Hand-over note after the visit to a beet and vegetable machinery firm

The customer is a firm of ten that builds field machines. Their growers pay for spraying whole fields when only the weeds need it. They want a solar-powered field robot that finds weeds between and within the rows and spot-sprays each one, with nobody walking beside it. They plan 25 a year, assembled and repaired in their own workshop.

What the growers need:
- Rows 350 to 700 mm apart, crop up to 250 mm high. The row setting is changed with hand tools.
- A treated strip 2 m wide in one pass, at a mean speed of 0.4 m/s. To limit drift, the spray must leave as low as 50 mm above the soil.
- Two different products on board, 15 litres of each, both usable anywhere in the strip. Tanks come out by hand for rinsing.
- Room on each spray head for 0.3 kg of extra equipment.
- Slopes to 8 % on firm field soil with full tanks.
- A 24 V system with 380 W peak of solar power. It should work 8 hours on a clear summer day without mains charging.

Transport is on a farm trailer. The machine may be 2.0 m long and 1.5 m high when packed, and no wider than the road limit of 2.55 m. With empty tanks it may weigh 160 kg, because two people push it on.

It stays outdoors in rain, dust and dew, and spray residue will get on everything. An emergency stop must be within reach at the front and at the rear. It must halt all movement and all spraying, and the machine must then stay put on the slope. Panel controls are to fit standard 22 mm holes (IEC 60947-5-1), since the firm stocks them.

---

**What the field asks**

With full tanks the limit is 160 + 30 = 190 kg, or 1,864 N. On an 8 % slope, with a rolling resistance of 0.1, the machine needs 1,864 × 0.18 = 336 N of thrust. I size the front wheels for two thirds of the weight (620 N each), the rear for half (466 N each), and all of them for bumps of three times that.

**1. Reach the soil with two delta arms**

A fixed row of nozzles every 50 mm needs 40 valves per product, 80 in all, and it must hang above a 250 mm crop, so it can't spray from 50 mm. One large delta arm reaching 1,000 mm would need cranks of about 830 mm. With the shoulders 970 above the soil, their tips would swing down to 140, into the crop.

Two arms stand 500 either side of the middle, with 450 cranks and 780 rods. A crank pointing straight down ends 509 above the soil. With a nozzle at 50, each arm reaches 545 sideways, so the strip is 2 × (500 + 545) = 2,090 mm. At the edge of a 2 m strip a weed stays in reach for about 490 mm of travel. Beside the tyres that shrinks to roughly 400 mm, or 1 s.

One arm is the other turned half round, so the inner cranks pass each other. They are staggered 170 along the robot, so the third cranks clear the tank and the electronics box.

**2. Light arms that come apart in a collision**

The motors stay on the base plate. Platform, rods and the extra 0.3 kg come to about 1.1 kg. If one level crank held it all, that is 1.1 × 9.81 × 0.45 = 4.9 N m, plus about 0.8 for the crank. The geared servo gives 7 N m rated and 20 peak.

The rods are 10 × 8 carbon tubes with PET cups that snap over stainless balls. Springs of 9 N hold each pair on, and let it pop off when it hits something.

**3. Two driven wheels and two casters**

Steering all four wheels adds motors and mass. Two 160 W gearmotors of 40 N m on 450 mm tyres give 2 × 40 / 0.225 = 356 N, against 336 needed. A speed of 0.4 m/s is 17 rpm; they reach 30. Tanks and battery sit at the drive axle to load the driven wheels.

The gearmotor lies in line with the wheel, in a closed tube with a drain hole. Its splined shaft passes torque only. The wheel's mid-plane falls between two 6006 bearings 46 apart. A motor up at the frame would clear the crop better, but would need a chain running down into the dirt. For now I keep the low housing; its price is in the check.

A side force of half a caster's load, 233 N, bends the 30 mm stem with 233 × 0.99 = 231 N m, or 87 MPa in S355.

**4. Wheels between any rows from 350 to 700**

The wheels must run midway between rows, so the track is a whole number of row spacings. Going from three spacings to four needs a track range of 4:3. The legs slide 125 in and 175 out from a track of 1,930, giving 1,680 to 2,280, a ratio of 1.36.

Slots or rows of holes would weaken the beams. Instead four M8 bolts pass beside the beam and clamp each leg's shoe under it. Peak torque of 80 N m is 356 N at the soil, or 413 N m at the beam's underside. That adds 413 / 0.0645 / 2 = 3.2 kN to each lifting bolt, against 8 kN of preload.

**5. A frame that resists the legs' pull**

The frame is welded from 6061-T6 box section. The same thrust gives 421 N m at the beam's middle. Side rails of 30 × 70 × 3 take it along the machine: 421,000 / 9,520 = 44 MPa even if a leg's whole moment goes into one rail. The leg sees 47 MPa at its upper bolt hole, with the gussets ignored.

**6. Liquid in the nose**

Two rotomoulded HDPE tanks slide in like drawers, each locked by an index plunger. Each has a pump with a branch to both arms, and each spray head has two valves.

The nose is one vacuum-formed ASA skin, since 25 a year can't carry an injection mould 2.2 m wide. Between its middle and a wing screw, 30 K of warming moves it 865 × 67e-6 × 30 = 1.7 mm more than the aluminium. The screws therefore clamp bushes, and the wing holes leave 3 mm each way.

**7. Power, sight and stopping**

Two 190 W laminates cover the roof. A 25.6 V, 24 Ah battery holds 614 Wh. All loads peak at 111 A, and it gives 120 A for 10 s.

Camera and satellite antenna stand on a mast that folds back onto the roof. A rigid mast, 2.29 m high, would break the transport limit.

Computer, drives and power electronics hang under one plate. A fan moves 35 m³/h through filters, which carries off 90 W at 8 K. Stop buttons on the nose and on the box open a safety relay. It takes the torque off every drive, closes the brakes and cuts pumps and valves.

**Making it at 25 a year**

- Frame, front legs, shoes: sawn box section, drilled and welded in a jig. Closed beams get vent holes.
- Decks, cradles, battery tray, box cover: 5052 sheet, laser-cut and folded, with relief where folds meet at a corner.
- Housings, carriers, shafts, hubs: turned. Bearing seat and spigot of each carrier are cut in one chucking.
- Motor brackets, cranks, platforms, swivel housings: milled. Both crank bores are reamed in one set-up, because their distance sets the arm's accuracy.
- Mast head and valve covers: printed in ASA.
- Bought: gearmotors, pumps, valves, wheels, bearings, seals, battery, laminates, drives and connectors.

**Putting it together**

1. Weld and coat the frame, then set its rivet nuts.
2. Build the wheel drives. The lead goes up the empty leg first; the motor slides in beside it and is plugged in through the inner end.
3. Build the casters and clamp all four legs under the beams.
4. Hang battery, pumps and cradles; fit the nose and slide in the tanks.
5. Hang each arm base with its motors and cranks, then add platform, rods and springs.
6. Hang the wired electronics plate, plug in its leads from above and close the box.
7. Fit the mast, route cables and hoses, and close the roof.

For service, the tanks draw out forwards, the box cover drops off, and the end caps uncover the wheel motors' plugs. Cables have slack for the track setting and the mast's fold. Whether the firm's own workshop can assemble and repair all of it is to be tried on the first machine.

**Check against the brief**

The model doesn't yet have the changes called for below: it still has the low drive housings with their present gearing, and lacks the person detection and the hold-to-run button.

- 2 m strip from 50 mm: met on open soil, 2,090 mm; over the crop the heads must stay higher. The arms share the middle, so the controller must keep them apart, and not every combination of shoulder angles is usable.
- Speed 0.4 m/s: met by the drives. Whether dense weeds at the strip's edges can all be hit in about 1 s is to be tested.
- Finding weeds: to be tested. Working unattended: missed, since nothing yet halts it for a person in its path. Before release, safety-rated person detection round the wheels and arms must be added, which opens the safety relay early enough to stop short of anyone. Sensors that tell a person from the crop, their places and the stopping distance have to be worked out.
- Rows 350 to 700: met, since the track takes five spacings of 336 to 456, four of 420 to 570 or three of 560 to 760. Changing them with one hex key once the wheel is unloaded: to be tested.
- Crop 250 high: missed for rows closer than about 500. The drive housing reaches 249 inboard of the wheel's middle, over the outer row, and its underside is only 185 above the soil. Before the front legs are released, an upright drive must replace it and clear a row 175 from the wheel's middle; its fit is still open, and it must be geared lower, since its losses eat into the slope's 6 %.
- Two products, 15 litres each: both reach both arms. Each tank has about 16 litres inside, but air trapped above the neck leaves only about 15 when it is filled level; to be tested. They draw out by hand once the hose is uncoupled and the plunger pulled; whether a hand reaches both behind the nose at every track is still to be tried.
- Extra 0.3 kg: the motors hold it at rest. Studs and valves leave no fixing free for it, so it has three M5 holes of its own through the platform, each midway between two ball studs. At full acceleration the 9 N springs are to be tested.
- 8 % slope: to be tested. The motors give 356 N against 336, a margin of only 6 %, and the tyres' grip depends on the soil.
- 24 V and 380 W peak: met, with 2 × 190 W on a 24 V bus.
- 8 hours: to be tested. Electronics and rolling take about 200 W, and the brakes and the contactor's coil 2.8 × 24 = 67 W, so the roof must average (267 × 8 − 614) / 8 = 190 W, plus the share of arms and pumps, which has to be worked out.
- Length and height: met, 1,700 of 2,000 and about 1,340 of 1,500 with the mast folded.
- Width: met at the 1,930 track, 2,450 of 2,550 even with a caster turned sideways. Wider settings must be drawn in for the road.
- Mass 160 kg: I budgeted 130. The parts add up to about 145, still to be weighed; what the upright drives and the person detection add must fit into the 15 left. Pushing it by hand also needs both wheel brakes released at their motors, and turns the gearboxes backwards; to be tested. On a ramp nothing then holds it, so pushing it onto the trailer is missed for now: before release a hold-to-run button must be added, to lift the brakes instead and let them close when the hand lets go; it needs a charged battery. Its circuit has to be worked out, because the brakes are fed through the safety relay and the drives, and a stop must still close them.
- Stops at both ends, in 22 mm holes: met in layout; the stop circuit and holding on the slope are to be tested.
- Rain, dust and dew: seals and filters are to be tested. Spray residue will reach the arm motors too, so they are ordered to IP65, like the wheel motors.

design.py (build123d, millimetres) builds the pieces and their assembly, and ends with product, the parts list, where each made piece names the folder of its shop programs. Its other words: bodies: what moves as one, the first standing still; joins: how the copies of a body hold; joints: a tree, each at 0 in the pose drawn; stops: copies that meet at the end of a range; loops: pins that close a linkage; rolls: how it runs on the floor; springs: their two ends; cables: drawn only; order: each copy with the way it comes from, and how far; show: about six seconds of the product at work; along: threaded on before the wire is fixed; carries: the load of its use; yearly: how many are made in a year; spec: the ratings, loads, sizes and flows of such a product; drives: what moves each axis; tools: tool points with their payload. Part 1 of 5:

FILE: design.py
"""Solar field robot that spot-sprays weeds with two delta arms. x to the right, y rearward from the drive axle, z up."""
import functools
import math

from build123d import *


# Roof frame, welded from aluminium box sections
WIDTH, LENGTH = 2200, 1700
FRAME_TOP, FRAME_H = 1210, 50
FRAME_LOW, FRAME_MID = FRAME_TOP - FRAME_H, FRAME_TOP - FRAME_H / 2
BEAM_W, BEAM_WALL, BEAM_HALF = 60, 3, 1068
RAIL_W, RAIL_WALL, SECTION_R = 30, 2, 1.5
SIDE_RAIL_H, RAIL_PLUG_T, VENT = 70, 3, 5  # deep side rails take the drive legs' 2 x 420 N m out of the front beam, at 32 MPa
FRONT_END, REAR_END, REAR_BEAM_Y, REAR_RAIL_Y = -40, 1400, 1140, 1378
NUT_HOLE, NUT_HEAD, NUT_ROW = 9, 1.5, 14  # M6 blind rivet nuts, in two rows along the front beam
PILOT, SCREW_3, SCREW_4, SCREW_5, SCREW_6, SCREW_8 = 3.3, 3.2, 4.5, 5.5, 6.6, 8.5  # pilot of a 4.2 tapping screw, and clearance holes
SINK_5, BAR_THREAD_L, WELD_GAP = 11.4, 18, 0.1
EDGE_BREAK = 0.3  # cut edges that a hand meets are chamfered, tumbled or filed, and drawn square
PITCH = {3: 0.5, 4: 0.7, 5: 0.8, 6: 1, 8: 1.25, 10: 1.5}  # ISO coarse threads
WASHER_T, THICK_WASHER_T, WEDGE_T = {6: 1.6, 20: 3}, 3, 2.5  # ISO 7093 and 7089 washers, DIN 7349 thick ones, and DIN 25201 wedge lock washers
# Machine screws without a lock nut or wedge washer are set with a sealing threadlocker, which is not drawn

# Roof: two decks that fall 10 mm from the spine to the eaves
ROOF_Y, ROOF_L, ROOF_HALF, RIDGE_GAP = 678, 1444, 1072, 6
SPINE_W, SPINE_H, MID_RAIL_H, EAVE_RAIL_H, ROOF_RAIL_L = 60, 30, 25, 20, 1432
MID_RAIL_X, EAVE_RAIL_X = 530, 1045
DECK_T, DECK_R, DECK_EDGE_Z = 1.5, 2, 1217.5
DECK_SCREW_X, DECK_SCREW_YS = 16, (-660, -330, 0, 330, 660)
RIDGE_Z = FRAME_TOP + SPINE_H
FALL = math.degrees(math.atan2(SPINE_H - EAVE_RAIL_H, EAVE_RAIL_X + (RAIL_W - SPINE_W) / 2))
LAMINATE, CELL, CELL_PITCH, CELLS = (990, 1330, 2.2), 157, 161, (6, 8)  # 48 cells give 190 W
JUNCTION = (60, 40, 12)

# Nose
RIM_Y, NOSE_Y = -45, REAR_END - LENGTH
NOSE_TOP, NOSE_BOTTOM, SLOPE, CHIN = 1211, 948, 23, 19
NOSE_WALL, NOSE_EDGE, NOSE_SHEET = 2.6, 9, 6
SCOOP_Y, PLAN_R = -240, 40
NOSE_PLAN = [(35, SCOOP_Y), (150, NOSE_Y), (590, NOSE_Y), (835, -272), (WIDTH / 2 - 4, -66), (WIDTH / 2 + 5, -20)]
WING = [(WIDTH / 2, RIM_Y, 1148), (890, RIM_Y, NOSE_BOTTOM), (770, NOSE_Y, 1040)]  # the facet under each tip
WING_PLUG_AT, WING_PLUG_HOLE = (915, 1050), 30  # across and up
CLIP_XS, BRIDGE_SCREW_X, CLIP_SCREW_Y, CHIN_SCREW_Y = (-470, -160, 160, 470), 865, -60, -220
CLIP_W, CLIP_L, BRIDGE_SPAN = 30, 45, (-30, 10)  # the bridge's strip, up the slope from its screw
FASCIA_HOLE, FASCIA_BUSH, BUSH_FLANGE = 11, (7, 4.2), (18, 1.4)  # the M4 screws clamp bushes, and the fascia slides under them as it warms
WING_HOLE = 13  # it slides furthest at the screws that hold its wings on the bridges
STOP_AT, KEY_Z, START_Z, PANEL_HOLE = (-50, -175), 1056, 1097, 22.5  # IEC 60947-5-1 holes for 22 mm controls
LOOM_HOLE, COAX_HOLE, CONTROL_L = 24, 14, 42  # the plugs pass these holes
DOUBLER = (130, 90, 3)  # spreads a blow on the stop button

# Tanks of 15 litres, which slide into the nose like drawers
TANK_X, TANK_W, TANK_LOW, TANK_TOP, TANK_GAP = 392, 350, 1002, 1153, 3
TANK_BACK, TANK_WALL, TANK_R, TANK_EDGE = 78, 3.5, 12, 6
WELL, WELL_R = (180, 88, 12), 20
NECK_Y, NECK_D, NECK_H, NECK_PITCH, CAP_D, CAP_H = -217, 64, 69, 3, 76, 36
NECK_HOLE, NECK_FLANGE = 50, (74, 3)  # a threaded filler neck is spin-welded on
GRIP_W, GRIP_TOP, GRIP_LOW, GRIP_LEAN = 175, 1088, 1050, 18
TIE_D, TIE_Z = 12, 1125  # a tie bar across the cradle stops the tank at the rear
TIE_Y = TANK_BACK + TIE_D / 2
LATCH_AT, LATCH_BOSS = (0, 1034), (28, 20)  # an index plunger locks it
LATCH_D, LATCH_PITCH, LATCH_PIN, LATCH_TRAVEL, LATCH_THREAD, LATCH_AF, LATCH_HEX, LATCH_KNOB, LATCH_KNOBH = 16, 1.5, 8, 8, 26, 19, 8, 31, 29
FLUTE, FLUTE_R, FLUTE_EDGE, FLUTE_DRAFT = (14, 10, 10), 3, 4, 1.5  # the pin's recess in the tank: width, depth, reach above the pin
OUTLET_Z, OUTLET_D, OUTLET_REACH, OUTLET_BOSS, OUTLET_THREAD, OUTLET_PITCH = 1030, 22, 24, (30, 8), 16.66, 1.337  # G3/8
OUTLET_SEAL = (17.3, 23.8, 2)
TRAY_T, TRAY_R, TRAY_FLANGE, TRAY_BOLT = 4, 5, 32, 16
CRADLE_HALF, CRADLE_FRONT, CRADLE_BACK = TANK_W / 2 + TANK_GAP, -170, 70
TANK_PAD, TANK_PAD_AT = (150, 40, 4), (-90, 1040)  # squeezed to 3 between tank and cradle
BATTERY, BATTERY_Y, BATTERY_SOCKET, TRAY_HALF, TRAY_LIP = (195, 172, 151), -15, 110, 97.8, 22
PAD = (150, 50, 10)  # squeezed to 7
PUMP_Y, PUMP_Z, PUMP_SCREW, PUMP_FOOT_T, PUMP_AXIS, PUMP_PORT = 0, 1060, (-25, 27), 4, 27, (68, 14)

# Legs and track setting
LEG_X, LEG_W, TRACK, TRACK_IN, TRACK_OUT = 857, 50, 1930, 125, 175
GUSSET_T, GUSSET_TOP, LEG_BOLT_ZS = 5, 1153, (800, 1110)
GUSSET = [(32, 768), (32, GUSSET_TOP), (-40, GUSSET_TOP), (-40, 865), (-108, 990), (-95, 1090), (-95, GUSSET_TOP), (-150, GUSSET_TOP), (-150, 960), (-25, 768)]
LEG_CABLE_Z, LEG_CABLE_HOLE, WHEEL_CABLE_D, LEG_DRAIN = 1040, 25, 7, (4, 37)  # the lead's plug passes the hole; the drain's size and height over the axle
LEG_SLEEVE = (14, 59.6, 2.5)  # sleeves keep the bolts from crushing the box sections
FRONT_SHOE, REAR_SHOE, SHOE_BOLT_X, SHOE_Z = (-122, -LEG_W / 2), (-110, 32), -108, FRAME_LOW - FRAME_H / 2  # from the leg's middle
SHOE_WALL = 5  # a shoe bears the clamp and the leg's moment where its welds have softened it
NUT_BAR, CLAMP_STRAP, NUT_BAR_X, CLAMP_PITCH, TRACK_STOP = (50, 82, 8), (50, 90, 8), -67, (30, BEAM_W + 9), (20, 40, 6)  # the bolts pass the beam by 0.5 a side

# Wheel drive, along the axle from the robot's middle
TYRE_D, TYRE_W, BEAD_D, LUGS, LUG_H, LUG_W = 450, 115, 254, 16, 15, 20
AXLE_Z = TYRE_D / 2
BEARING_BORE, BEARING_D, BEARING_W, BEARING_RINGS, BEARING_R = 30, 55, 13, (38, 49), 1  # 6006-2RS, which asks for a shoulder of 34.6
SEAL_BORE, SEAL_D, SEAL_W = 38, 50, 7  # DIN 3760 AS
HOUSING_X, HOUSING_D, HOUSING_BORE, HOUSING_L = 722, 80, 70, 195
FLANGE_D, FLANGE_T, FLANGE_PCD, FLANGE_SCREWS, REGISTER, REGISTER_L = 100, 10, 88, 6, 72, 6
DRIVE_CABLE_X, WHEEL_MOTOR_D, WHEEL_MOTOR_L, MOTOR_SOCKET_AT, MOTOR_PLUG = 850, 52, 164, -13, (12, 19)  # the lead lies beside the motor, in a gap of 9
END_CAP_T, END_THREAD, END_THREAD_L, END_NUT_L, END_PITCH, O_GROOVE, O_SEAT = 6, 72, 12, 15, 1.5, (69.8, 2.5), (73, 4)  # O-ring 69 x 2
GEAR_PILOT, GEAR_PCD = 40, 52  # face of both sizes of gearbox: 40 h7 pilot, 4 x M5 on 52
PLATE_T, PLATE_PILOT, PLATE_RECESS = 8, 4, 3
CARRIER_D, CARRIER_L, CARRIER_FLANGE = 64, 65, 8
PLATE_X = HOUSING_X + HOUSING_L
CARRIER_X = PLATE_X + PLATE_T
SHAFT_X, COLLAR_D, COLLAR_L, WHEEL_SPACER_L = 918, 36, 4, 33
SPLINES, GEAR_SHAFT, SPLINE_D, SPLINE_W, SPLINE_L, SPLINE_FLOAT = 6, 16, 20, 4, 25, 0.2  # ISO 14, 6 x 16 x 20; it floats, and passes torque only
HUB_BORE, HUB_KEY, HUB_KEY_H, HUB_KEY_SUNK = 25, (8, 28, 3.3), 7, 4  # DIN 6885 key: width, length, depth in the hub
HUB_X = SHAFT_X + COLLAR_L + 2 * BEARING_W + WHEEL_SPACER_L
HUB_BOSS, HUB_D, HUB_T, HUB_PILOT, HUB_L, WHEEL_PCD, DISC_T = 12, 125, 10, 50, 34, 100, 4  # wheel: 4 x M10 on PCD 100
HUB_WASHER = (34, 11, 8)  # outside, bore, thickness

# Casters: the slim leg turns with its fork
CASTER_D, CASTER_W, CASTER_HUB, CASTER_AXLE, TRAIL = 360, 90, 75, 17, 80
CASTER_LEG_D, CASTER_LEG_WALL = 40, 3
FORK_D, FORK_WALL, FORK_HALF, FORK_R, FORK_Z, FORK_END, FORK_EYE, FORK_VENT = 22, 2, 89, 66, 402, 25, 9, 3
FORK_L = math.hypot(FORK_Z - CASTER_D / 2, TRAIL)
SWIVEL_Z, SWIVEL_W, SWIVEL_H, SWIVEL_LIP, SWIVEL_NUT_BORE = 990, 90, 110, 9, 44
SWIVEL_T = BEAM_W - 0.4  # it slides in between the coated gussets
SWIVEL_BOLT_X, SWIVEL_BOLT_ZS, RETAINER_T = 36, (26, 96), 8
STEM_PLUG, STEM_COLLAR, STEM_LAND, STEM_FILLET, STEM_THREAD, STEM_THREAD_L, STEM_PITCH = 25, 10, 10, 0.8, 20, 30, 1.5
STEM_SPACER_L = SWIVEL_H - SWIVEL_LIP - 2 * BEARING_W
REAR_GUSSET_T = 8
REAR_GUSSET = [(-36, GUSSET_TOP), (24, GUSSET_TOP), (36, 1132), (155, 1102), (155, SWIVEL_Z + 10), (58, SWIVEL_Z + 10), (-36, 1105)]
RAIN_CAP_D, RAIN_CAP_H, RAIN_CAP_BORE, RAIN_CAP_DEPTH, RAIN_CAP_PLUG = 54, 26, 36.5, 23, 5.5
RAIN_CAP_GROOVE = (40.8, -3.8, -1.3)  # O-ring 40 x 2

# Delta arms: the right one is the left one turned half round, so that their inner cranks pass each other
ARM_X, ARM_Y, ARM_STAGGER, SHOULDER_Z, SHOULDER_R, CRANK_L = 500, 615, 85, 970, 150, 450
ARM_AT = {s: (s * ARM_X, ARM_Y - s * ARM_STAGGER) for s in (-1, 1)}  # so that the third cranks clear the tank and the electronics box
ROD_L, ROD_D, ROD_BORE, ROD_SPACING, WRIST_R = 780, 10, 8, 100, 52
CRANK_UP, CRANK_DOWN = 30, 90  # a nozzle 50 above the soil reaches 545 to each side
ARM_TURN = {-1: 30, 1: 210}  # where the inner crank points
PLATFORM_AT = {s: (*at, 492) for s, at in ARM_AT.items()}
BASE_D, BASE_T, BASE_HOLE, BASE_RISE, CRANK_SLOT = 384, 6, 150, 36, (165, 18)
POST_X, POST_Y, POST_D, POST_SLEEVE, POST_SPIGOT, BASE_EAR = 84, 125, 20, (15, 48.5, 4), (9, 5, 1.5), 50  # spigots: size, length below and above
POST_L = FRAME_LOW - SHOULDER_Z - BASE_RISE - BASE_T
BRACKET_W, BRACKET_T, BRACKET_V, BRACKET_SCREW, BRACKET_R = 72, 12, 12, 28, 20
DOWEL, DOWEL_X, DOWEL_SUNK = (4, 12), 16, 7  # ISO 2338, two in each bracket
DOWEL_SLOT_L, DOWEL_SLOT_PLAY = 6, 0.03  # the outer dowel locates the bracket in a reamed hole, the inner one clocks it in a slot
SERVO_SHAFT, SERVO_KEY, SERVO_L = 14, (5, 12, 2.3), 160
CRANK_T, CRANK_HUB_R, CRANK_TIP_R, CRANK_LUG, CRANK_SLIT, CLAMP_X = 12, 17, 11, (27, 26), 4, -19
CRANK_WINDOWS = [(78, 86, 16), (178, 86, 14), (278, 86, 12), (378, 86, 11)]  # middle, length, width
PIN_D, PIN_SHANK, PIN_L = 12, 11.5, 70
BALL_D, BALL_PLAY, STUD_NECK, STUD_COLLAR, STUD_FLATS, STUD_THREAD_L = 12, 0.06, 4.5, (10, 4), 8, 12
STUD_REACH = (ROD_SPACING - PIN_L) / 2
CUP_D, CUP_FACE, CUP_MOUTH, CUP_NECK_L, CUP_SHANK_L, CUP_FLAT_L = 18, 1.5, 11.8, 45, 20, 24  # a cup leans 51 degrees, and the strip's edges ask 40
SPRING_AT, SPRING_D, SPRING_WIRE, SPRING_COILS, SPRING_FREE = 36, 8, 0.9, 54, 70
HOOK_PIN, HOOK_PIN_Y, HOOK_SLOT = (2, 8), 2, (2.5, 13, 6.2)  # each hook swivels on a cross pin in a slot: width, length, depth
PLATFORM_T, LUG_DEPTH, VALVE_Y, PORT, PORT_PITCH, PORT_L, PORT_INSERT = 14, 16, 13, 9.73, 0.907, 8, 17  # ports G1/8
PORT_SEAL, NOZZLE_L = (10.4, 15.9, 2), 8  # a bonded seal under each valve and nozzle
PORT_Z = PLATFORM_T / 2 + PORT_SEAL[2]
COVER_D, COVER_H, COVER_WALL, COVER_SCREW_R, HOSE_X, HOSE_Z, HOSE_HOLE = 92, 62, 1.6, 37, 32, 26, 8

# Mast
MAST_Y, MAST_D, MAST_WALL, FOLD = -92, 22, 3, 88
MAST_BASE_W, MAST_BASE_T, MAST_BASE_R, MAST_BASE_FRONT, MAST_LIP = 270, 4, 5, -118, 18
MAST_BASE_Z = FRAME_TOP + NUT_HEAD
MAST_BOLTS = [(x * s, y) for x, y in ((60, -NUT_ROW), (110, NUT_ROW)) for s in (-1, 1)]
FOOT_W, FOOT_DEPTH, FOOT_H, HEEL_R, SOCKET_DEPTH, FOOT_BORE = 168, 60, 35, 12, 26, 16
PIVOT_Y, PIVOT_Z = -68, MAST_BASE_Z + MAST_BASE_T + FOOT_H / 2
CHEEK_T, CHEEK_Y, CHEEK_H, CHEEK_GAP, CHEEK_SCREW_YS, LOCK_Y = 18, (-117, -53), 30, 1.1, (-107, -82.5), -97
STRUT_D, STRUT_FOOT_X, STRUT_TOP_X, NODE_Z, NODE, NODE_T = 14, 74, 24, 1375, (68, 28, 52), 35
MAST_SLEEVE = (30, 3.5)  # between foot and node
PEG_Z, PEG_D, PEG_L, WHIP_AT, WHIP_L = 1536, 10, 21, (38, -102), 235
REST_Y = 250
HEAD_Z, HEAD_NECK, HEAD_WALL, HEAD_SPLIT, HEAD_SOCKET, HEAD_SEAT = 2107, 40, 2.5, 93, 28, 15
HEAD_R, HEAD_H, HEAD_CHIN = 47, 185, [(28, 31), (40, 35), (47, 55)]  # an elliptical dome on a Bezier bowl: radius, height
HEAD_SCREW_R, SHELF_D, SHELF_T, CAMERA_AT, CAMERA_TILT, CAMERA_EARS = 33, 82, 1.5, (-21, 55), 40, 15

# Electronics box under the rear of the roof
BOX_Y, BOX_L, BOX_W, BOX_H, BOX_T, BOX_R, BOX_FLANGE = 1264, 1120, 184, 120, 1.5, 2, 15
BOX_PLATE_T, BOX_HANGER_X, HANGER_TAB, DAMPER_D, DAMPER_T, GASKET_T = 4, 360, 60, 18, 4, 3
DAMPER_SET, GASKET_SET, SPACER_D, HANGER_HOLE = 3.5, 2, 8, 11  # spacers stop the screws when rubber and foam are this thick
HANGER_LOW = FRAME_LOW - SIDE_RAIL_H  # the box hangs a hand's room under the frame, for the plugs on its top
BOX_Z = HANGER_LOW - NUT_HEAD - DAMPER_SET - BOX_PLATE_T  # the plate's underside
BOX_SCREWS = [(x, s * (BOX_W / 2 + 10)) for x in (-535, -321, -107, 107, 321, 535) for s in (-1, 1)]
FAN, FAN_DEPTH, GRILLE, GRILLE_SCREWS, GRILLE_SEAT = 80, 28, (102, 14), 90, 5  # 35 m3/h carry the box's 90 W off, 8 K warmer
MODULE_Y, MODULE_L, EAR, SOCKET_YS, SOCKET_Z = 1295, 84, 7, (1196, 1228), 40
CONNECTORS = {"Signal": (16, 1.5, 12, 15, 40), "Power": (20, 1.5, 17, 21, 42), "Battery": (20, 1.5, 16, 22, 46),
              "Coax": (8, 1, 6.35, 9, 20)}  # thread in the plate and its pitch, coupling thread, the plug's size and length
SOCKET_TAIL, SOCKET_NOSE, PLUG_NUT = 12, 11, 7
TERMINALS, TERMINAL_PITCH, STRIP_X = 8, 9, 9
MODULES = {"Wheel drive": (26, 66, (-496, 496)), "Arm drive": (26, 60, (-464, -432, -400, 400, 432, 464)), "Drive fuses": (44, 52, (-360, 360)),
           "Solar charger": (48, 62, (-308, 308)), "Safety relay": (24, 70, (-160,)), "Contactor": (44, 60, (-122,)), "Main fuse": (34, 52, (-79,)),
           "Converter": (44, 50, (24,)), "RTK receiver": (44, 50, (72,)), "Vision computer": (170, 58, (186,)), "Shunt regulator": (26, 50, (530,))}  # width, height, places
TWO_STRIPS = ("Drive fuses", "Contactor", "Main fuse")
ISOLATOR_AT, ISOLATOR, ISOLATOR_FLANGE, ISOLATOR_SCREWS, POLE_PITCH = (-30, MODULE_Y), (54, 60), (68, 6), 54, 14
BOARD, BOARD_R, BOARD_AT, BOARD_HOLES, STANDOFF_H, PLUG_PITCH, PLUG_Y = (104, 90, 1.6), 3, (-228, 1298), (94, 56), 8, 16, 36
BOARD_PLUGS = ("left valves", "left pump", "right pump", "right valves", "fan", "ground sensor")
STALK_Y, STALK_D, STALK_LOW = 1092, 14, 794
STALK_BORE, STALK_PITCH, STALK_NUT_H, STALK_TAB, SENSOR_THREAD, SENSOR_PITCH = 8, 1.5, 7, 100, 10, 1
LANE_Z = 1221  # cables run rearward between the beams and the decks

LOW, HIGH = (Align.CENTER, Align.CENTER, Align.MIN), (Align.CENTER, Align.CENTER, Align.MAX)
FLIP = Rot(180, 0, 0)


def sin(degrees):
    return math.sin(math.radians(degrees))


def cos(degrees):
    return math.cos(math.radians(degrees))


def tan(degrees):
    return math.tan(math.radians(degrees))


def polar(radius, count, start=0):
    return [(radius * cos(start + 360 * k / count), radius * sin(start + 360 * k / count)) for k in range(count)]


def square(pitch):
    return [(a * pitch / 2, b * pitch / 2) for a in (-1, 1) for b in (-1, 1)]


def on_slope(x, y, out=0):
    """A plane on the sloping top of the nose."""
    return Plane((x, y, NOSE_TOP - tan(SLOPE) * (RIM_Y - y)), x_dir=(1, 0, 0), z_dir=(0, -sin(SLOPE), cos(SLOPE))).offset(out)


def on_chin(x, y, out=0):
    """A plane on the underside of the nose."""
    return Plane((x, y, NOSE_BOTTOM + tan(CHIN) * (RIM_Y - y)), x_dir=(1, 0, 0), z_dir=(0, -sin(CHIN), -cos(CHIN))).offset(out)


def facing(at, way):
    return Plane(at, z_dir=way)


NOSE_FRAME = Plane((0, RIM_Y, 1080), x_dir=(1, 0, 0), z_dir=(0, -1, 0))  # the fascia stands on its rim
TANK_FRAME = on_slope(0, NECK_Y)  # the tank's neck is its z axis
CRADLE_BOLTS = [(s * (CRADLE_HALF + TRAY_T + TRAY_BOLT), y) for s in (-1, 1) for y in (-NUT_ROW, NUT_ROW)]
TRAY_BOLTS = [(s * (TRAY_HALF + TRAY_T + TRAY_BOLT), y) for s in (-1, 1) for y in (-NUT_ROW, NUT_ROW)]
HANGER_BOLTS = TRAY_BOLTS + [(s * TANK_X + x, y) for s in (-1, 1) for x, y in CRADLE_BOLTS]
CHIN_SCREW_XS = sorted({s * TANK_X + x for s in (-1, 1) for x, _ in CRADLE_BOLTS})
BOX_HANGERS = [(s * BOX_HANGER_X, y) for s in (-1, 1) for y in (REAR_BEAM_Y, REAR_END - RAIL_W / 2)]
POSTS = [(a * POST_X, b * POST_Y) for a in (-1, 1) for b in (-1, 1)]
TRACK_ENDS = (LEG_X + NUT_BAR_X - NUT_BAR[0] / 2 - TRACK_IN, LEG_X + NUT_BAR_X + NUT_BAR[0] / 2 + TRACK_OUT)  # where a nut bar stops
BOARD_SCREWS = [(a * BOARD_HOLES[0] / 2, b * BOARD_HOLES[1] / 2 + 10) for a in (-1, 1) for b in (-1, 1)]
PLUG_XS = {name: (k - 2.5) * PLUG_PITCH for k, name in enumerate(BOARD_PLUGS)}
SOCKETS = {(name, k): ("Power", x, SOCKET_YS[0]) for name in ("Wheel drive", "Arm drive", "Solar charger") for k, x in enumerate(MODULES[name][2])}  # one for each lead
SOCKETS |= {lead: (kind, MODULES[unit][2][0] + x, SOCKET_YS[row]) for lead, kind, unit, x, row in (
    ("stop button", "Signal", "Safety relay", 0, 0), ("start button", "Signal", "Safety relay", 19, 1), ("key", "Power", "Contactor", 0, 0),
    ("battery minus", "Battery", "Main fuse", 0, 0), ("battery plus", "Battery", "Main fuse", 36, 0), ("GNSS", "Coax", "RTK receiver", 0, 0),
    ("camera", "Signal", "Vision computer", -20, 0), ("whip", "Coax", "Vision computer", 20, 0))}
SOCKETS |= {lead: ("Signal", BOARD_AT[0] + x, SOCKET_YS[k % 2]) for k, (lead, x) in enumerate(PLUG_XS.items()) if lead != "fan"}


# ---------------------------------------------------------------- features that many pieces share

def box_section(w, h, wall, plane):
    with BuildSketch(plane) as section:
        RectangleRounded(w, h, SECTION_R)
        Rectangle(w - 2 * wall, h - 2 * wall, mode=Mode.SUBTRACT)
    return section.sketch


def turned(outside, inside=(), edge=0.5):
    """Half the section of a turned piece, from steps (diameter, from z, to z), with its edges broken."""
    with BuildSketch(Plane.XZ) as section:
        for steps, mode in ((outside, Mode.ADD), (inside, Mode.SUBTRACT)):
            for d, z0, z1 in steps:
                with Locations((0, z0)):
                    Rectangle(d / 2, z1 - z0, align=Align.MIN, mode=mode)
        face = section.face()
        proud = [v for v in face.vertices() if v.X > 0
                 and sum(face.is_inside((v.X + a, v.Y + b, 0)) for a in (-0.01, 0.01) for b in (-0.01, 0.01)) == 1
                 and all(e.length > 1.5 * edge for e in face.edges() if e.distance_to(v) < 1e-6)]
        if edge:
            chamfer(proud, edge)
    return section.sketch


def ring(outer, inner, z0, z1):
    """Half the section of a groove or a plain ring."""
    with BuildSketch(Plane.XZ) as section:
        with Locations((inner / 2, z0)):
            Rectangle((outer - inner) / 2, z1 - z0, align=Align.MIN)
    return section.sketch


def drilled(d, depth):
    """A blind hole down -z, with the drill's point."""
    with BuildPart() as hole:
        Cylinder(d / 2, depth, align=HIGH)
        with Locations((0, 0, -depth)):
            Cone(0, d / 2, d / 2 / tan(59), align=HIGH)
    return hole.part


def tapped(d, depth):
    """A blind tapped hole down -z, drilled three pitches deeper."""
    with BuildPart() as hole:
        Cylinder(d / 2, depth, align=HIGH)
        add(drilled(d - PITCH[d], depth + 3 * PITCH[d]))
    return hole.part


def bend(sheet, a, b, angle, t, r):
    """The bend along the edge a-b of a sheet that lies on a plane, right of a-b; positive folds up. Gives the bend and the plane of its flange."""
    a, b = sheet.from_local_coords(a), sheet.from_local_coords(b)
    along, up = (b - a).normalized(), sheet.z_dir
    axis = Axis(a + up * (t + r), along) if angle > 0 else Axis(a - up * r, -along)
    edge = Face(Wire.make_polygon([a, b, b + up * t, a + up * t]))
    origin = axis.position + (a - axis.position).rotate(Axis((0, 0, 0), axis.direction), abs(angle))
    return Solid.revolve(edge, abs(angle), axis), Plane(origin, x_dir=along, z_dir=up.rotate(Axis((0, 0, 0), axis.direction), abs(angle)))


def flange(plane, length, height, corner=3):
    """A plain flange with rounded corners."""
    with BuildSketch(plane) as outline:
        Rectangle(length, height, align=Align.MIN)
        fillet(outline.vertices().group_by(Axis.Y)[-1], corner)
    return outline.sketch


def creases(part):
    """The edges at which two faces meet at an angle."""
    sides = {}
    for face in part.faces():
        for edge in face.edges():
            sides.setdefault(edge, []).append(face.normal_at(edge @ 0.5))
    return ShapeList(edge for edge, normals in sides.items() if len(normals) == 2 and normals[0].dot(normals[1]) < 0.999)


# ---------------------------------------------------------------- roof frame and roof

def make_front_beam():
    with BuildPart() as beam:
        extrude(box_section(BEAM_W, FRAME_H, BEAM_WALL, Plane.YZ), BEAM_HALF, both=True)
        with Locations(*[(x, y, -FRAME_H / 2) for x, y in HANGER_BOLTS], *[(x, y, FRAME_H / 2) for x, y in MAST_BOLTS]):
            Cylinder(NUT_HOLE / 2, 4 * BEAM_WALL, mode=Mode.SUBTRACT)
    return beam.part


def vented_beam(w, wall):
    with BuildPart() as beam:
        extrude(box_section(w, FRAME_H, wall, Plane.YZ), BEAM_HALF, both=True)
        Cylinder(VENT / 2, FRAME_H, align=HIGH, mode=Mode.SUBTRACT)
    return beam.part


def make_rear_beam():
    return vented_beam(BEAM_W, BEAM_WALL)


CLAMP_BOLTS = [(a * CLAMP_PITCH[0] / 2, b * CLAMP_PITCH[1] / 2) for a in (-1, 1) for b in (-1, 1)]


def clamp_bar(size, hole):
    with BuildPart() as bar:
        Box(*size, align=LOW)
        with Locations(*CLAMP_BOLTS):
            Hole(hole / 2)
    return bar.part


def make_nut_bar():
    """It lies on the beam and takes the four M8 bolts of a leg, so that the track is set from below with one key."""
    return clamp_bar(NUT_BAR, 8)


def make_clamp_strap():
    return clamp_bar(CLAMP_STRAP, SCREW_8)


def make_track_stop():
    with BuildPart() as stop:
        Box(*TRACK_STOP, align=LOW)
    return stop.part


def shoe(ends, sleeves=()):
    with BuildPart() as tube:
        extrude(box_section(BEAM_W, FRAME_H, SHOE_WALL, Plane.YZ.offset(ends[0])), ends[1] - ends[0])
        for x in sleeves:
            with Locations(facing((x, 0, 0), (0, 1, 0))):
                Hole(LEG_SLEEVE_HOLE / 2)
    return tube.part


def make_front_shoe():
    return shoe(FRONT_SHOE, [SHOE_BOLT_X])


def make_rear_shoe():
    return shoe(REAR_SHOE)


def crush_sleeve(d, length, wall):
    with BuildPart() as tube:
        revolve(ring(d, d - 2 * wall, 0, length), Axis.Z)
    return tube.part


def make_leg_sleeve():
    return crush_sleeve(*LEG_SLEEVE)


def make_post_sleeve():
    return crush_sleeve(*POST_SLEEVE)


POST_HOLES = (POST_SPIGOT[0] + 0.2, POST_SLEEVE[0] + 0.25)


def make_arm_rail():
    """The welding jig picks up the holes for the posts' spigots."""
    with BuildPart() as rail:
        extrude(box_section(RAIL_W, FRAME_H, RAIL_WALL, Plane.YZ), BEAM_HALF, both=True)
        with Locations(*[(s * ARM_X + a * POST_X, 0, FRAME_H / 2) for s in (-1, 1) for a in (-1, 1)]):
            CounterBoreHole(POST_HOLES[0] / 2, POST_HOLES[1] / 2, 2 * RAIL_WALL)
    return rail.part


SIDE_RAIL_L, HANGER_L = REAR_END - FRONT_END - 2 * RAIL_PLUG_T, REAR_END - REAR_BEAM_Y + BEAM_W / 2
SIDE_RAIL_X = BEAM_HALF + RAIL_W / 2


def make_side_rail():
    with BuildPart() as rail:
        extrude(box_section(RAIL_W, SIDE_RAIL_H, BEAM_WALL, Plane.YZ), SIDE_RAIL_L)
    return rail.part


def make_rear_rail():
    return vented_beam(RAIL_W, RAIL_WALL)


HANGER_NUTS = sorted({y - REAR_END + HANGER_L for _, y in BOX_HANGERS})


def make_box_hanger():
    with BuildPart() as hanger:
        extrude(box_section(RAIL_W, SIDE_RAIL_H, RAIL_WALL, Plane.YZ), HANGER_L)
        with Locations(*[(x, 0) for x in HANGER_NUTS]):
            Cylinder(NUT_HOLE / 2, SIDE_RAIL_H, align=HIGH, mode=Mode.SUBTRACT)
    return hanger.part


def roof_rail(w, h, pilots=()):
    with BuildPart() as rail:
        extrude(box_section(w, h, RAIL_WALL, Plane.YZ), ROOF_RAIL_L / 2, both=True)
        for x, y in pilots:
            with Locations((x, y, h / 2)):
                Cylinder(PILOT / 2, 4 * RAIL_WALL, mode=Mode.SUBTRACT)
    return rail.part


SPINE_PILOTS = [(x, s * DECK_SCREW_X) for x in DECK_SCREW_YS for s in (-1, 1)] + [(REST_Y - ROOF_Y, 0)]


def make_spine():
    return roof_rail(SPINE_W, SPINE_H, SPINE_PILOTS)


def make_middle_rail():
    return roof_rail(RAIL_W, MID_RAIL_H)


def make_eave_rail():
    return roof_rail(RAIL_W, EAVE_RAIL_H, [(x, 0) for x in DECK_SCREW_YS])


DECK_SCREWS = [(x - SPINE_W / 2, y) for x in (DECK_SCREW_X, EAVE_RAIL_X) for y in DECK_SCREW_YS]
JUNCTION_X = MODULES["Solar charger"][2][1] - SPINE_W / 2
LAMINATE_X = MID_RAIL_X - SPINE_W / 2


def make_roof_deck():
    """Its origin lies on the spine's edge. The end flanges taper, so that their lower edge is level."""
    x0, x1, y1 = (RIDGE_GAP - SPINE_W) / 2, ROOF_HALF - SPINE_W / 2 - DECK_T - DECK_R, ROOF_L / 2 - DECK_T - DECK_R
    drop = lambda x: RIDGE_Z - DECK_EDGE_Z - x * tan(FALL) - DECK_R
    with BuildPart() as deck:
        with BuildSketch():
            with Locations((x0, 0)):
                Rectangle(x1 - x0, 2 * y1, align=(Align.MIN, Align.CENTER))
            with Locations((JUNCTION_X, 0)):
                RectangleRounded(JUNCTION[0] + 6, JUNCTION[1] + 6, 4, mode=Mode.SUBTRACT)
            with Locations(*DECK_SCREWS):
                Circle(SCREW_4 / 2, mode=Mode.SUBTRACT)
        extrude(amount=DECK_T)
        relief = 2 * DECK_T
        for a, b in (((x0, y1), (x1 - relief, y1)), ((x1, y1 - relief), (x1, relief - y1)), ((x1 - relief, -y1), (x0, -y1))):
            knee, plane = bend(Plane.XY, a, b, -90, DECK_T, DECK_R)
            add(knee)
            with BuildSketch(plane):
                Polygon((0, 0), (math.dist(a, b), 0), (math.dist(a, b), drop(b[0])), (0, drop(a[0])), align=None)
            extrude(amount=DECK_T)
    return deck.part


CLIP_Y = 10  # its rear end, on the front beam
UNDER_RIM = on_slope(0, RIM_Y, -NOSE_WALL).origin
CLIP_KNEE_Y = UNDER_RIM.Y + (FRAME_TOP + TRAY_T - UNDER_RIM.Z) / tan(SLOPE) + (TRAY_R + TRAY_T) * tan(SLOPE / 2)


def make_fascia_clip():
    with BuildPart() as clip:
        with Locations((0, CLIP_KNEE_Y)):
            Box(CLIP_W, CLIP_Y - CLIP_KNEE_Y, TRAY_T, align=(Align.CENTER, Align.MIN, Align.MIN))
        knee, plane = bend(Plane.XY, (CLIP_W / 2, CLIP_KNEE_Y), (-CLIP_W / 2, CLIP_KNEE_Y), -SLOPE, TRAY_T, TRAY_R)
        add(knee)
        extrude(flange(plane, CLIP_W, CLIP_L), TRAY_T)
        with Locations(Pos(0, 0, -FRAME_TOP) * on_slope(0, CLIP_SCREW_Y).location):
            Hole(4 / 2)  # M4
    return clip.part


BRIDGE_X, BRIDGE_HALF = sum(TRACK_ENDS) / 2, (TRACK_ENDS[1] - TRACK_ENDS[0]) / 2
BRIDGE_SCREWS = [(s * (BRIDGE_X - BRIDGE_SCREW_X), 0) for s in (-1, 1)]  # one for each side of the robot


def bridge_seat(s):
    return on_slope(s * BRIDGE_X, CLIP_SCREW_Y, -NOSE_WALL - TRAY_T)


def make_fascia_bridge():
    """It carries the fascia where the leg's clamp slides, and its two feet are that clamp's stops."""
    knee_at = bridge_seat(0).to_local_coords(Vector(0, CLIP_KNEE_Y, FRAME_TOP - TRAY_R)).Y
    with BuildPart() as bridge:
        with BuildSketch() as outline:
            with Locations((0, BRIDGE_SPAN[0])):
                Rectangle(2 * (BRIDGE_HALF + CLIP_W), knee_at - BRIDGE_SPAN[0], align=(Align.CENTER, Align.MIN))
            with Locations((0, BRIDGE_SPAN[1])):
                Rectangle(2 * BRIDGE_HALF, knee_at, align=(Align.CENTER, Align.MIN), mode=Mode.SUBTRACT)
            fillet(outline.vertices().filter_by(lambda v: v.Y < knee_at - 1), 4)
            with Locations(*BRIDGE_SCREWS):
                Circle(4 / 2, mode=Mode.SUBTRACT)  # M4
        extrude(amount=TRAY_T)
        for x in (BRIDGE_HALF, -BRIDGE_HALF - CLIP_W):
            knee, plane = bend(Plane.XY, (x, knee_at), (x + CLIP_W, knee_at), -SLOPE, TRAY_T, TRAY_R)
            add(knee)
            extrude(flange(plane, CLIP_W, CLIP_Y - CLIP_KNEE_Y), TRAY_T)
    return bridge.part


# ---------------------------------------------------------------- nose

def on_wing(s):
    """A plane on the facet under a tip, at its plug."""
    a, b, c = (Vector(s * x, y, z) for x, y, z in WING)
    facet = facing(a, (c - a).cross(b - a) * s)
    return facing(facet.intersect(Axis((s * WING_PLUG_AT[0], 0, WING_PLUG_AT[1]), (0, 1, 0))), facet.z_dir)


@functools.cache
def nose_body(inset):
    """The nose as a solid, or the room inside its wall, in the robot's coordinates. It runs on past the rim."""
    side, back = NOSE_PLAN[-1]
    with BuildPart() as body:
        with BuildSketch(Plane.XY.offset(NOSE_BOTTOM - 50)) as plan:
            half = NOSE_PLAN + [(side, back + PLAN_R)]
            Polygon(*[(-x, y) for x, y in half[::-1]], *half, align=None)
            fillet(plan.vertices().filter_by(lambda v: v.Y < RIM_Y), PLAN_R)
            if inset:
                offset(amount=-inset, kind=Kind.INTERSECTION)
        extrude(amount=NOSE_TOP - NOSE_BOTTOM + 100)
        split(bisect_by=on_slope(0, RIM_Y, -inset), keep=Keep.BOTTOM)
        split(bisect_by=on_chin(0, RIM_Y, -inset), keep=Keep.BOTTOM)
        for s in (-1, 1):
            split(bisect_by=on_wing(s).offset(-inset), keep=Keep.BOTTOM)
        split(bisect_by=Plane.XZ.offset(-back - 5), keep=Keep.TOP)
        fillet(creases(body.part).filter_by(lambda e: e.bounding_box().min.Y < back), NOSE_EDGE - inset)
    return body.part


TANK_WINDOW = (TANK_W + 2 * TANK_GAP, TANK_TOP - TANK_LOW + 2 * TANK_GAP, TANK_R + TANK_GAP)
TANK_WINDOWS = [(s * TANK_X, (TANK_LOW + TANK_TOP) / 2 - NOSE_FRAME.origin.Z) for s in (-1, 1)]
MIDDLE_SCREWS = [on_slope(x, CLIP_SCREW_Y) for x in CLIP_XS] + [on_chin(x, CHIN_SCREW_Y) for x in CHIN_SCREW_XS]
WING_SCREWS = [on_slope(s * BRIDGE_SCREW_X, CLIP_SCREW_Y) for s in (-1, 1)]
FASCIA_SCREWS = MIDDLE_SCREWS + WING_SCREWS
STOP_SEAT, KEY_SEAT, START_SEAT = on_slope(*STOP_AT), *(Plane((0, SCOOP_Y, z), x_dir=(1, 0, 0), z_dir=(0, -1, 0)) for z in (KEY_Z, START_Z))
FASCIA_HOLES = [(seat, FASCIA_HOLE) for seat in MIDDLE_SCREWS] + [(seat, WING_HOLE) for seat in WING_SCREWS] + [(seat, PANEL_HOLE) for seat in (STOP_SEAT, KEY_SEAT, START_SEAT)]
FASCIA_HOLES += [(on_slope(0, MAST_Y), LOOM_HOLE), (on_slope(*WHIP_AT), COAX_HOLE)] + [(on_wing(s), WING_PLUG_HOLE) for s in (-1, 1)]


def make_fascia():
    with BuildPart() as fascia:
        add(NOSE_FRAME.to_local_coords(nose_body(0)))
        add(NOSE_FRAME.to_local_coords(nose_body(NOSE_WALL)), mode=Mode.SUBTRACT)
        split(bisect_by=Plane.XY, keep=Keep.TOP)
        with BuildSketch():
            with Locations(*TANK_WINDOWS):
                RectangleRounded(*TANK_WINDOW)
        extrude(amount=RIM_Y - NOSE_Y + 1, mode=Mode.SUBTRACT)
        for seat, d in FASCIA_HOLES:
            with Locations(NOSE_FRAME.location.inverse() * seat.location):
                Cylinder(d / 2, 4 * NOSE_WALL, mode=Mode.SUBTRACT)
    return fascia.part


def make_fascia_bush():
    with BuildPart() as bush:
        revolve(turned([(FASCIA_BUSH[0], -NOSE_WALL, 0), (BUSH_FLANGE[0], 0, BUSH_FLANGE[1])], [(FASCIA_BUSH[1], -NOSE_WALL, BUSH_FLANGE[1])], 0), Axis.Z)
    return bush.part


def make_stop_doubler():
    with BuildPart() as doubler:
        with BuildSketch():
            RectangleRounded(DOUBLER[0], DOUBLER[1], 20)
            Circle(PANEL_HOLE / 2, mode=Mode.SUBTRACT)
        extrude(amount=DOUBLER[2])
    return doubler.part


@functools.cache
def tank_body(inset):
    """The tank as a solid, or the room inside its wall. Its front lies flush with the nose."""
    with BuildPart() as body:
        with Locations((0, (NOSE_Y + TANK_BACK) / 2, (TANK_LOW + TANK_TOP) / 2)):
            Box(TANK_W - 2 * inset, TANK_BACK - NOSE_Y - 2 * inset, TANK_TOP - TANK_LOW - 2 * inset)
        split(bisect_by=on_slope(0, RIM_Y, -inset), keep=Keep.BOTTOM)
        split(bisect_by=on_chin(0, RIM_Y, -inset), keep=Keep.BOTTOM)
        fillet(body.edges(), TANK_R - inset)
        floor = TANK_FRAME.offset(-WELL[2] - inset)
        with BuildPart(mode=Mode.SUBTRACT) as well:  # the well round the neck
            with BuildSketch(floor):
                RectangleRounded(WELL[0] + 2 * inset, WELL[1] + 2 * inset, WELL_R + inset)
            extrude(amount=NECK_H)
            fillet(well.faces().sort_by(Axis(floor.origin, floor.z_dir))[0].edges(), 4 + inset)
        fillet(creases(body.part), TANK_EDGE - inset)
        with BuildPart(mode=Mode.SUBTRACT) as grip:  # the grip pocket
            with BuildSketch(Plane.YZ):
                ahead, back = 40, inset / cos(GRIP_LEAN)
                Polygon((NOSE_Y - ahead, GRIP_LOW - inset), (NOSE_Y + back + (GRIP_TOP - GRIP_LOW + inset) * tan(GRIP_LEAN), GRIP_LOW - inset),
                        (NOSE_Y - ahead, GRIP_TOP + (ahead + back) / tan(GRIP_LEAN)), align=None)
            extrude(amount=GRIP_W / 2 + inset, both=True)
            fillet(grip.edges().filter_by(lambda e: e.center().Y > NOSE_Y - ahead + 1), 4 + inset)
        fillet(creases(body.part), TANK_EDGE - inset)
        with BuildPart(mode=Mode.SUBTRACT) as flutes:  # one in each side for the latch, along the mould's pull
            with BuildSketch(Plane((TANK_W / 2 - FLUTE[1] - inset, *LATCH_AT), x_dir=TANK_FRAME.y_dir, z_dir=(1, 0, 0))):
                length, behind = 2 * (LATCH_AT[1] - TANK_LOW), LATCH_PIN / 2 + 0.5
                with Locations((behind - FLUTE[0] / 2, FLUTE[2] + inset)):
                    Trapezoid(FLUTE[0] + 2 * inset + 2 * length * tan(FLUTE_DRAFT), length, 90 - FLUTE_DRAFT, align=(Align.CENTER, Align.MAX))
            extrude(amount=3 * FLUTE[1])
            fillet(flutes.edges(), FLUTE_R + inset)
            mirror(about=Plane.YZ)
        fillet(creases(body.part), FLUTE_EDGE - inset)
    return TANK_FRAME.to_local_coords(body.part)


OUTLET_SEAT = TANK_FRAME.location.inverse() * facing((0, TANK_BACK, OUTLET_Z), (0, 1, 0)).location


def make_tank():
    with BuildPart() as tank:
        add(tank_body(0))
        add(tank_body(TANK_WALL), mode=Mode.SUBTRACT)
        with Locations((0, 0, -WELL[2])):
            Cylinder(NECK_HOLE / 2, 4 * TANK_WALL, mode=Mode.SUBTRACT)
        with Locations(OUTLET_SEAT):
            Cylinder(OUTLET_D / 2, 4 * TANK_WALL, mode=Mode.SUBTRACT)
    return tank.part


TRAY_Z = TANK_LOW - TRAY_T  # the underside of both cradles and of the battery tray
KNEE = TRAY_T + TRAY_R
TRAY_WALL_H = FRAME_LOW - NUT_HEAD - TRAY_Z - 2 * KNEE
HANGER_HALF = BEAM_W / 2 - 2


def make_tank_cradle():
    """Half is drawn and mirrored: floor, wall, a flange under the beam, and a tab for the fascia's chin."""
    half = CRADLE_HALF - TRAY_R
    on_wall = lambda y, z: (CRADLE_BACK - y, z - TRAY_Z - KNEE)
    tab = [on_wall(p.Y, p.Z) for p in (on_chin(0, CHIN_SCREW_Y + d, -NOSE_WALL - KNEE).origin for d in (-18, 18))]
    top = [(CRADLE_BACK - y, TRAY_WALL_H) for y in (HANGER_HALF, -HANGER_HALF)]
    ear = [on_wall(TIE_Y + TIE_D, TIE_Z + TIE_D), on_wall(TIE_Y + TIE_D, TIE_Z - TIE_D), on_wall(CRADLE_BACK, TIE_Z - 4 * TIE_D)]
    with BuildPart() as cradle:
        with Locations((0, CRADLE_FRONT)):
            Box(half, CRADLE_BACK - CRADLE_FRONT, TRAY_T, align=Align.MIN)
        knee, wall = bend(Plane.XY, (half, CRADLE_BACK), (half, CRADLE_FRONT), 90, TRAY_T, TRAY_R)
        add(knee)
        with BuildSketch(wall):
            Polygon((0, 0), (CRADLE_BACK - CRADLE_FRONT, 0), tab[1], tab[0], (tab[0][0], 70), top[1], top[0], *ear, align=None)
            for at, d in (((TIE_Y, TIE_Z), SCREW_6), (LATCH_AT, LATCH_D + 1)):
                with Locations(on_wall(*at)):
                    Circle(d / 2, mode=Mode.SUBTRACT)
        extrude(amount=TRAY_T)
        for a, b in (top, tab):
            knee, plane = bend(wall, a, b, -90, TRAY_T, TRAY_R)
            add(knee)
            extrude(flange(plane, math.dist(a, b), TRAY_FLANGE - TRAY_R), TRAY_T)
        with Locations(*[(x, y, FRAME_LOW - TRAY_Z) for x, y in CRADLE_BOLTS]):
            Hole(SCREW_6 / 2, 4 * TRAY_T)
        with Locations(Pos(0, 0, -TRAY_Z) * on_chin(CRADLE_BOLTS[-1][0], CHIN_SCREW_Y).location):
            Hole(4 / 2, 4 * TRAY_T)  # M4
        mirror(about=Plane.YZ)
    return cradle.part


def make_latch_boss():
    with BuildPart() as boss:
        Cylinder(LATCH_BOSS[0] / 2, LATCH_BOSS[1], align=LOW)
        Hole(LATCH_D / 2)  # M16 x 1.5
    return boss.part


def tapped_bar(d, length, thread, depth):
    """A bar with a tapped hole in each end."""
    with BuildPart() as bar:
        revolve(turned([(d, 0, length)]), Axis.Z)
        with Locations(facing((0, 0, 0), (0, 0, -1)), facing((0, 0, length), (0, 0, 1))):
            add(tapped(thread, depth), mode=Mode.SUBTRACT)
    return bar.part


def make_tie_bar():
    return tapped_bar(TIE_D, 2 * CRADLE_HALF, 6, BAR_THREAD_L)


PUMP_SCREWS = [(PUMP_SCREW[0], s * PUMP_SCREW[1]) for s in (-1, 1)]


def make_battery_tray():
    half, reach = TRAY_HALF - TRAY_R, BATTERY[1] / 2 + 0.3 - TRAY_R
    back, front, relief = BATTERY_Y + reach, BATTERY_Y - reach, 2 * TRAY_T
    with BuildPart() as tray:
        with Locations((0, BATTERY_Y)):
            Box(2 * half, 2 * reach, TRAY_T, align=LOW)
        for s in (-1, 1):
            a, b = [(s * half, y) for y in (back - relief, front + relief)][::s]
            knee, wall = bend(Plane.XY, a, b, 90, TRAY_T, TRAY_R)
            add(knee)
            top = [(abs(a[1]) + d, TRAY_WALL_H) for d in (-HANGER_HALF, HANGER_HALF)]
            with BuildSketch(wall):
                Polygon((0, 0), (math.dist(a, b), 0), (math.dist(a, b), 100), top[1], top[0], (0, 100), align=None)
            extrude(amount=TRAY_T)
            knee, plane = bend(wall, *top, -90, TRAY_T, TRAY_R)
            add(knee)
            extrude(flange(plane, 2 * HANGER_HALF, TRAY_FLANGE - TRAY_R), TRAY_T)
            knee, plane = bend(Plane.XY, *[(k * s * (half - relief), BATTERY_Y + s * reach) for k in (-1, 1)], 90, TRAY_T, TRAY_R)
            add(knee)
            extrude(flange(plane, 2 * (half - relief), TRAY_LIP), TRAY_T)
        with Locations(*[(x, y, FRAME_LOW - TRAY_Z) for x, y in TRAY_BOLTS]):
            Hole(SCREW_6 / 2, 4 * TRAY_T)
        with Locations(*[facing((0, PUMP_Y + y, PUMP_Z + z - TRAY_Z), (1, 0, 0)) for y, z in PUMP_SCREWS]):
            Hole(4 / 2)  # M4
    return tray.part


def foam_pad(length, width, thickness):
    with BuildPart() as pad:
        with BuildSketch():
            RectangleRounded(length, width, 5)
        extrude(amount=thickness)
    return pad.part


def make_tank_pad():
    return foam_pad(*TANK_PAD)


def make_battery_pad():
    return foam_pad(*PAD)

# ---------------------------------------------------------------- front legs and wheel drives

GUSSET_BOLTS = [(0, z) for z in LEG_BOLT_ZS] + [(SHOE_BOLT_X, SHOE_Z)]


def make_front_gusset():
    """Drawn from the leg's middle, outboard to +x, and from the beam's height. It braces the leg against its shoe."""
    with BuildPart() as gusset:
        with BuildSketch() as outline:
            with Locations((0, -FRAME_MID)):
                Polygon(*GUSSET, align=None)
            fillet(outline.vertices(), 8)
            with Locations(*[(x, z - FRAME_MID) for x, z in GUSSET_BOLTS]):
                Circle(SCREW_8 / 2, mode=Mode.SUBTRACT)
        extrude(amount=GUSSET_T)
    return gusset.part


LEG_START = 27  # above the axle, where the cope for the housing runs out
LEG_SLEEVE_HOLE = LEG_SLEEVE[0] + 0.25


def make_front_leg():
    with BuildPart() as leg:
        extrude(box_section(LEG_W, BEAM_W, BEAM_WALL, Plane.XY.offset(LEG_START)), FRAME_LOW - AXLE_Z - LEG_START)
        Cylinder(HOUSING_D / 2 + WELD_GAP, 2 * LEG_W, rotation=(0, 90, 0), mode=Mode.SUBTRACT)
        with Locations(*[facing((0, 0, z - AXLE_Z), (0, 1, 0)) for z in LEG_BOLT_ZS]):
            Hole(LEG_SLEEVE_HOLE / 2)
        with Locations(facing((0, 0, LEG_DRAIN[1]), (0, 1, 0))):
            Hole(LEG_DRAIN[0] / 2)
        with Locations(facing((-LEG_W / 2, 0, LEG_CABLE_Z - AXLE_Z), (-1, 0, 0))):
            Hole(LEG_CABLE_HOLE / 2, 2 * BEAM_WALL)
    return leg.part


def make_drive_housing():
    with BuildPart() as housing:
        revolve(turned([(HOUSING_D, 0, HOUSING_L), (FLANGE_D, HOUSING_L - FLANGE_T, HOUSING_L)],
                       [(HOUSING_BORE, 0, HOUSING_L), (O_SEAT[0], 0, O_SEAT[1]), (END_THREAD, 0, END_NUT_L), (REGISTER, HOUSING_L - REGISTER_L, HOUSING_L)]), Axis.Z)
        with Locations(*[(x, y, HOUSING_L) for x, y in polar(FLANGE_PCD / 2, FLANGE_SCREWS)]):
            Hole(6 / 2, FLANGE_T + 1)  # M6
        with Locations(facing((HOUSING_D / 2, 0, DRIVE_CABLE_X - HOUSING_X), (1, 0, 0))):
            Hole(LEG_CABLE_HOLE / 2, HOUSING_D / 4)
            Hole(LEG_DRAIN[0] / 2)
    return housing.part


SPANNER_SPOTS, SPANNER_HOLE, END_CAP_HOLLOW = polar(25, 2), (5, 4), (60, 2)  # for a pin spanner


def make_end_cap():
    with BuildPart() as cap:
        revolve(turned([(HOUSING_D, -END_CAP_T, 0), (END_THREAD, 0, END_THREAD_L)], [(*END_CAP_HOLLOW, END_THREAD_L)], 1), Axis.Z)
        revolve(ring(END_THREAD, O_GROOVE[0], 0, O_GROOVE[1]), Axis.Z, mode=Mode.SUBTRACT)
        with Locations(*[facing((x, y, -END_CAP_T), (0, 0, -1)) for x, y in SPANNER_SPOTS]):
            add(drilled(*SPANNER_HOLE), mode=Mode.SUBTRACT)
    return cap.part


def make_motor_plate():
    with BuildPart() as plate:
        revolve(turned([(REGISTER - 0.04, -PLATE_PILOT, 0), (FLANGE_D, 0, PLATE_T)], [(GEAR_PILOT, -PLATE_PILOT, PLATE_T), (REGISTER, PLATE_T - PLATE_RECESS, PLATE_T)]), Axis.Z)
        with Locations(*polar(FLANGE_PCD / 2, FLANGE_SCREWS)):
            Hole(SCREW_6 / 2)
        with Locations(*[(x, y, PLATE_T - PLATE_RECESS) for x, y in polar(GEAR_PCD / 2, 4, 45)]):
            CounterSinkHole(SCREW_5 / 2, SINK_5 / 2, counter_sink_angle=90)
    return plate.part


def make_bearing_carrier():
    with BuildPart() as carrier:
        revolve(turned([(REGISTER - 0.04, 0.3 - PLATE_RECESS, 0), (FLANGE_D, 0, CARRIER_FLANGE), (CARRIER_D, 0, CARRIER_L)],
                       [(BEARING_D, -PLATE_RECESS, HUB_X - CARRIER_X + 0.1), (SEAL_D, 0, CARRIER_L)]), Axis.Z)
        with Locations(*polar(FLANGE_PCD / 2, FLANGE_SCREWS)):
            Hole(SCREW_6 / 2)
    return carrier.part


def sleeve(outer, bore, length):
    with BuildPart() as part:
        revolve(turned([(outer, 0, length)], [(bore, 0, length)]), Axis.Z)
    return part.part


def make_backing_ring():
    """It lies between the outer rings."""
    return sleeve(BEARING_D - 0.2, BEARING_RINGS[1], WHEEL_SPACER_L)


def make_wheel_spacer():
    return sleeve(COLLAR_D, BEARING_BORE + 0.2, WHEEL_SPACER_L)


JOURNAL = BEARING_BORE + 0.01  # k6
SHAFT_L, SHAFT_BORE_L = HUB_X + HUB_L - 0.5 - SHAFT_X, SPLINE_L + 6
HUB_KEY_Z, HUB_KEY_FLOOR = HUB_X + HUB_L / 2 - 0.5 - SHAFT_X, HUB_BORE / 2 - HUB_KEY_SUNK


def splines(play=0):
    with BuildSketch() as section:
        with PolarLocations(0, SPLINES // 2, angular_range=180):
            Rectangle(SPLINE_D - play, SPLINE_W - play / 2)
    return section.sketch


def make_wheel_shaft():
    with BuildPart() as shaft:
        revolve(turned([(COLLAR_D, 0, COLLAR_L), (JOURNAL, 0, HUB_X - 0.5 - SHAFT_X), (HUB_BORE - 0.02, 0, SHAFT_L)], [(GEAR_SHAFT, 0, SHAFT_BORE_L)]), Axis.Z)
        extrude(splines(), SPLINE_L, mode=Mode.SUBTRACT)
        with BuildSketch(Plane.YZ.offset(HUB_KEY_FLOOR)):
            with Locations((0, HUB_KEY_Z)):
                SlotOverall(HUB_KEY[1], HUB_KEY[0], rotation=90)
        extrude(amount=HUB_BORE, mode=Mode.SUBTRACT)
        with Locations((0, 0, SHAFT_L)):
            add(tapped(10, BAR_THREAD_L), mode=Mode.SUBTRACT)
    return shaft.part


def make_wheel_hub():
    with BuildPart() as hub:
        revolve(turned([(SEAL_BORE, 0, HUB_BOSS), (HUB_D, HUB_BOSS, HUB_BOSS + HUB_T), (HUB_PILOT - 0.2, HUB_BOSS, HUB_L)], [(HUB_BORE, 0, HUB_L)]), Axis.Z)
        Box(HUB_BORE / 2 + HUB_KEY[2], HUB_KEY[0], HUB_L, align=(Align.MIN, Align.CENTER, Align.MIN), mode=Mode.SUBTRACT)
        with Locations(*polar(WHEEL_PCD / 2, 4, 45)):
            Hole(10 / 2)  # M10
    return hub.part


def make_hub_washer():
    """It spans the hub's bore, and brings the end bolt's load onto the hub."""
    return sleeve(*HUB_WASHER)


# ---------------------------------------------------------------- casters

RETAINER_THREAD_L = 14
SWIVEL_BOLTS = [(s * SWIVEL_BOLT_X, z) for s in (-1, 1) for z in SWIVEL_BOLT_ZS]


def make_rear_gusset():
    with BuildPart() as gusset:
        with BuildSketch() as outline:
            with Locations((0, -FRAME_MID)):
                Polygon(*REAR_GUSSET[::-1], align=None)
            fillet(outline.vertices(), 8)
            with Locations(*[(TRACK / 2 - LEG_X + x, SWIVEL_Z + z - FRAME_MID) for x, z in SWIVEL_BOLTS]):
                Circle(SCREW_8 / 2, mode=Mode.SUBTRACT)
        extrude(amount=REAR_GUSSET_T)
    return gusset.part


def make_swivel_housing():
    with BuildPart() as housing:
        Box(SWIVEL_W, SWIVEL_T, SWIVEL_H, align=LOW)
        Hole(SWIVEL_NUT_BORE / 2)
        Cylinder(BEARING_D / 2, SWIVEL_H - SWIVEL_LIP, align=LOW, mode=Mode.SUBTRACT)
        Cone(BEARING_D / 2 + 0.5, BEARING_D / 2, 0.5, align=LOW, mode=Mode.SUBTRACT)
        with Locations((0, 0, SWIVEL_H)):
            Cone(SWIVEL_NUT_BORE / 2, SWIVEL_NUT_BORE / 2 + 0.5, 0.5, align=HIGH, mode=Mode.SUBTRACT)
        with Locations(*[facing((x, 0, z), (0, 1, 0)) for x, z in SWIVEL_BOLTS]):
            Hole(SCREW_8 / 2)
        with Locations(*[facing((s * SWIVEL_BOLT_X, 0, 0), (0, 0, -1)) for s in (-1, 1)]):
            add(tapped(6, RETAINER_THREAD_L), mode=Mode.SUBTRACT)
    return housing.part


def make_seal_retainer():
    with BuildPart() as retainer:
        with BuildSketch():
            RectangleRounded(SWIVEL_W, SEAL_D + 2 * RETAINER_T, 8)
            Circle(SEAL_D / 2, mode=Mode.SUBTRACT)
            with GridLocations(2 * SWIVEL_BOLT_X, 0, 2, 1):
                Circle(SCREW_6 / 2, mode=Mode.SUBTRACT)
        extrude(amount=RETAINER_T)
    return retainer.part


STEM_SHOULDER = SWIVEL_H - SWIVEL_LIP - 0.5
STEM_RELIEF = (STEM_THREAD - 2.3, 3)
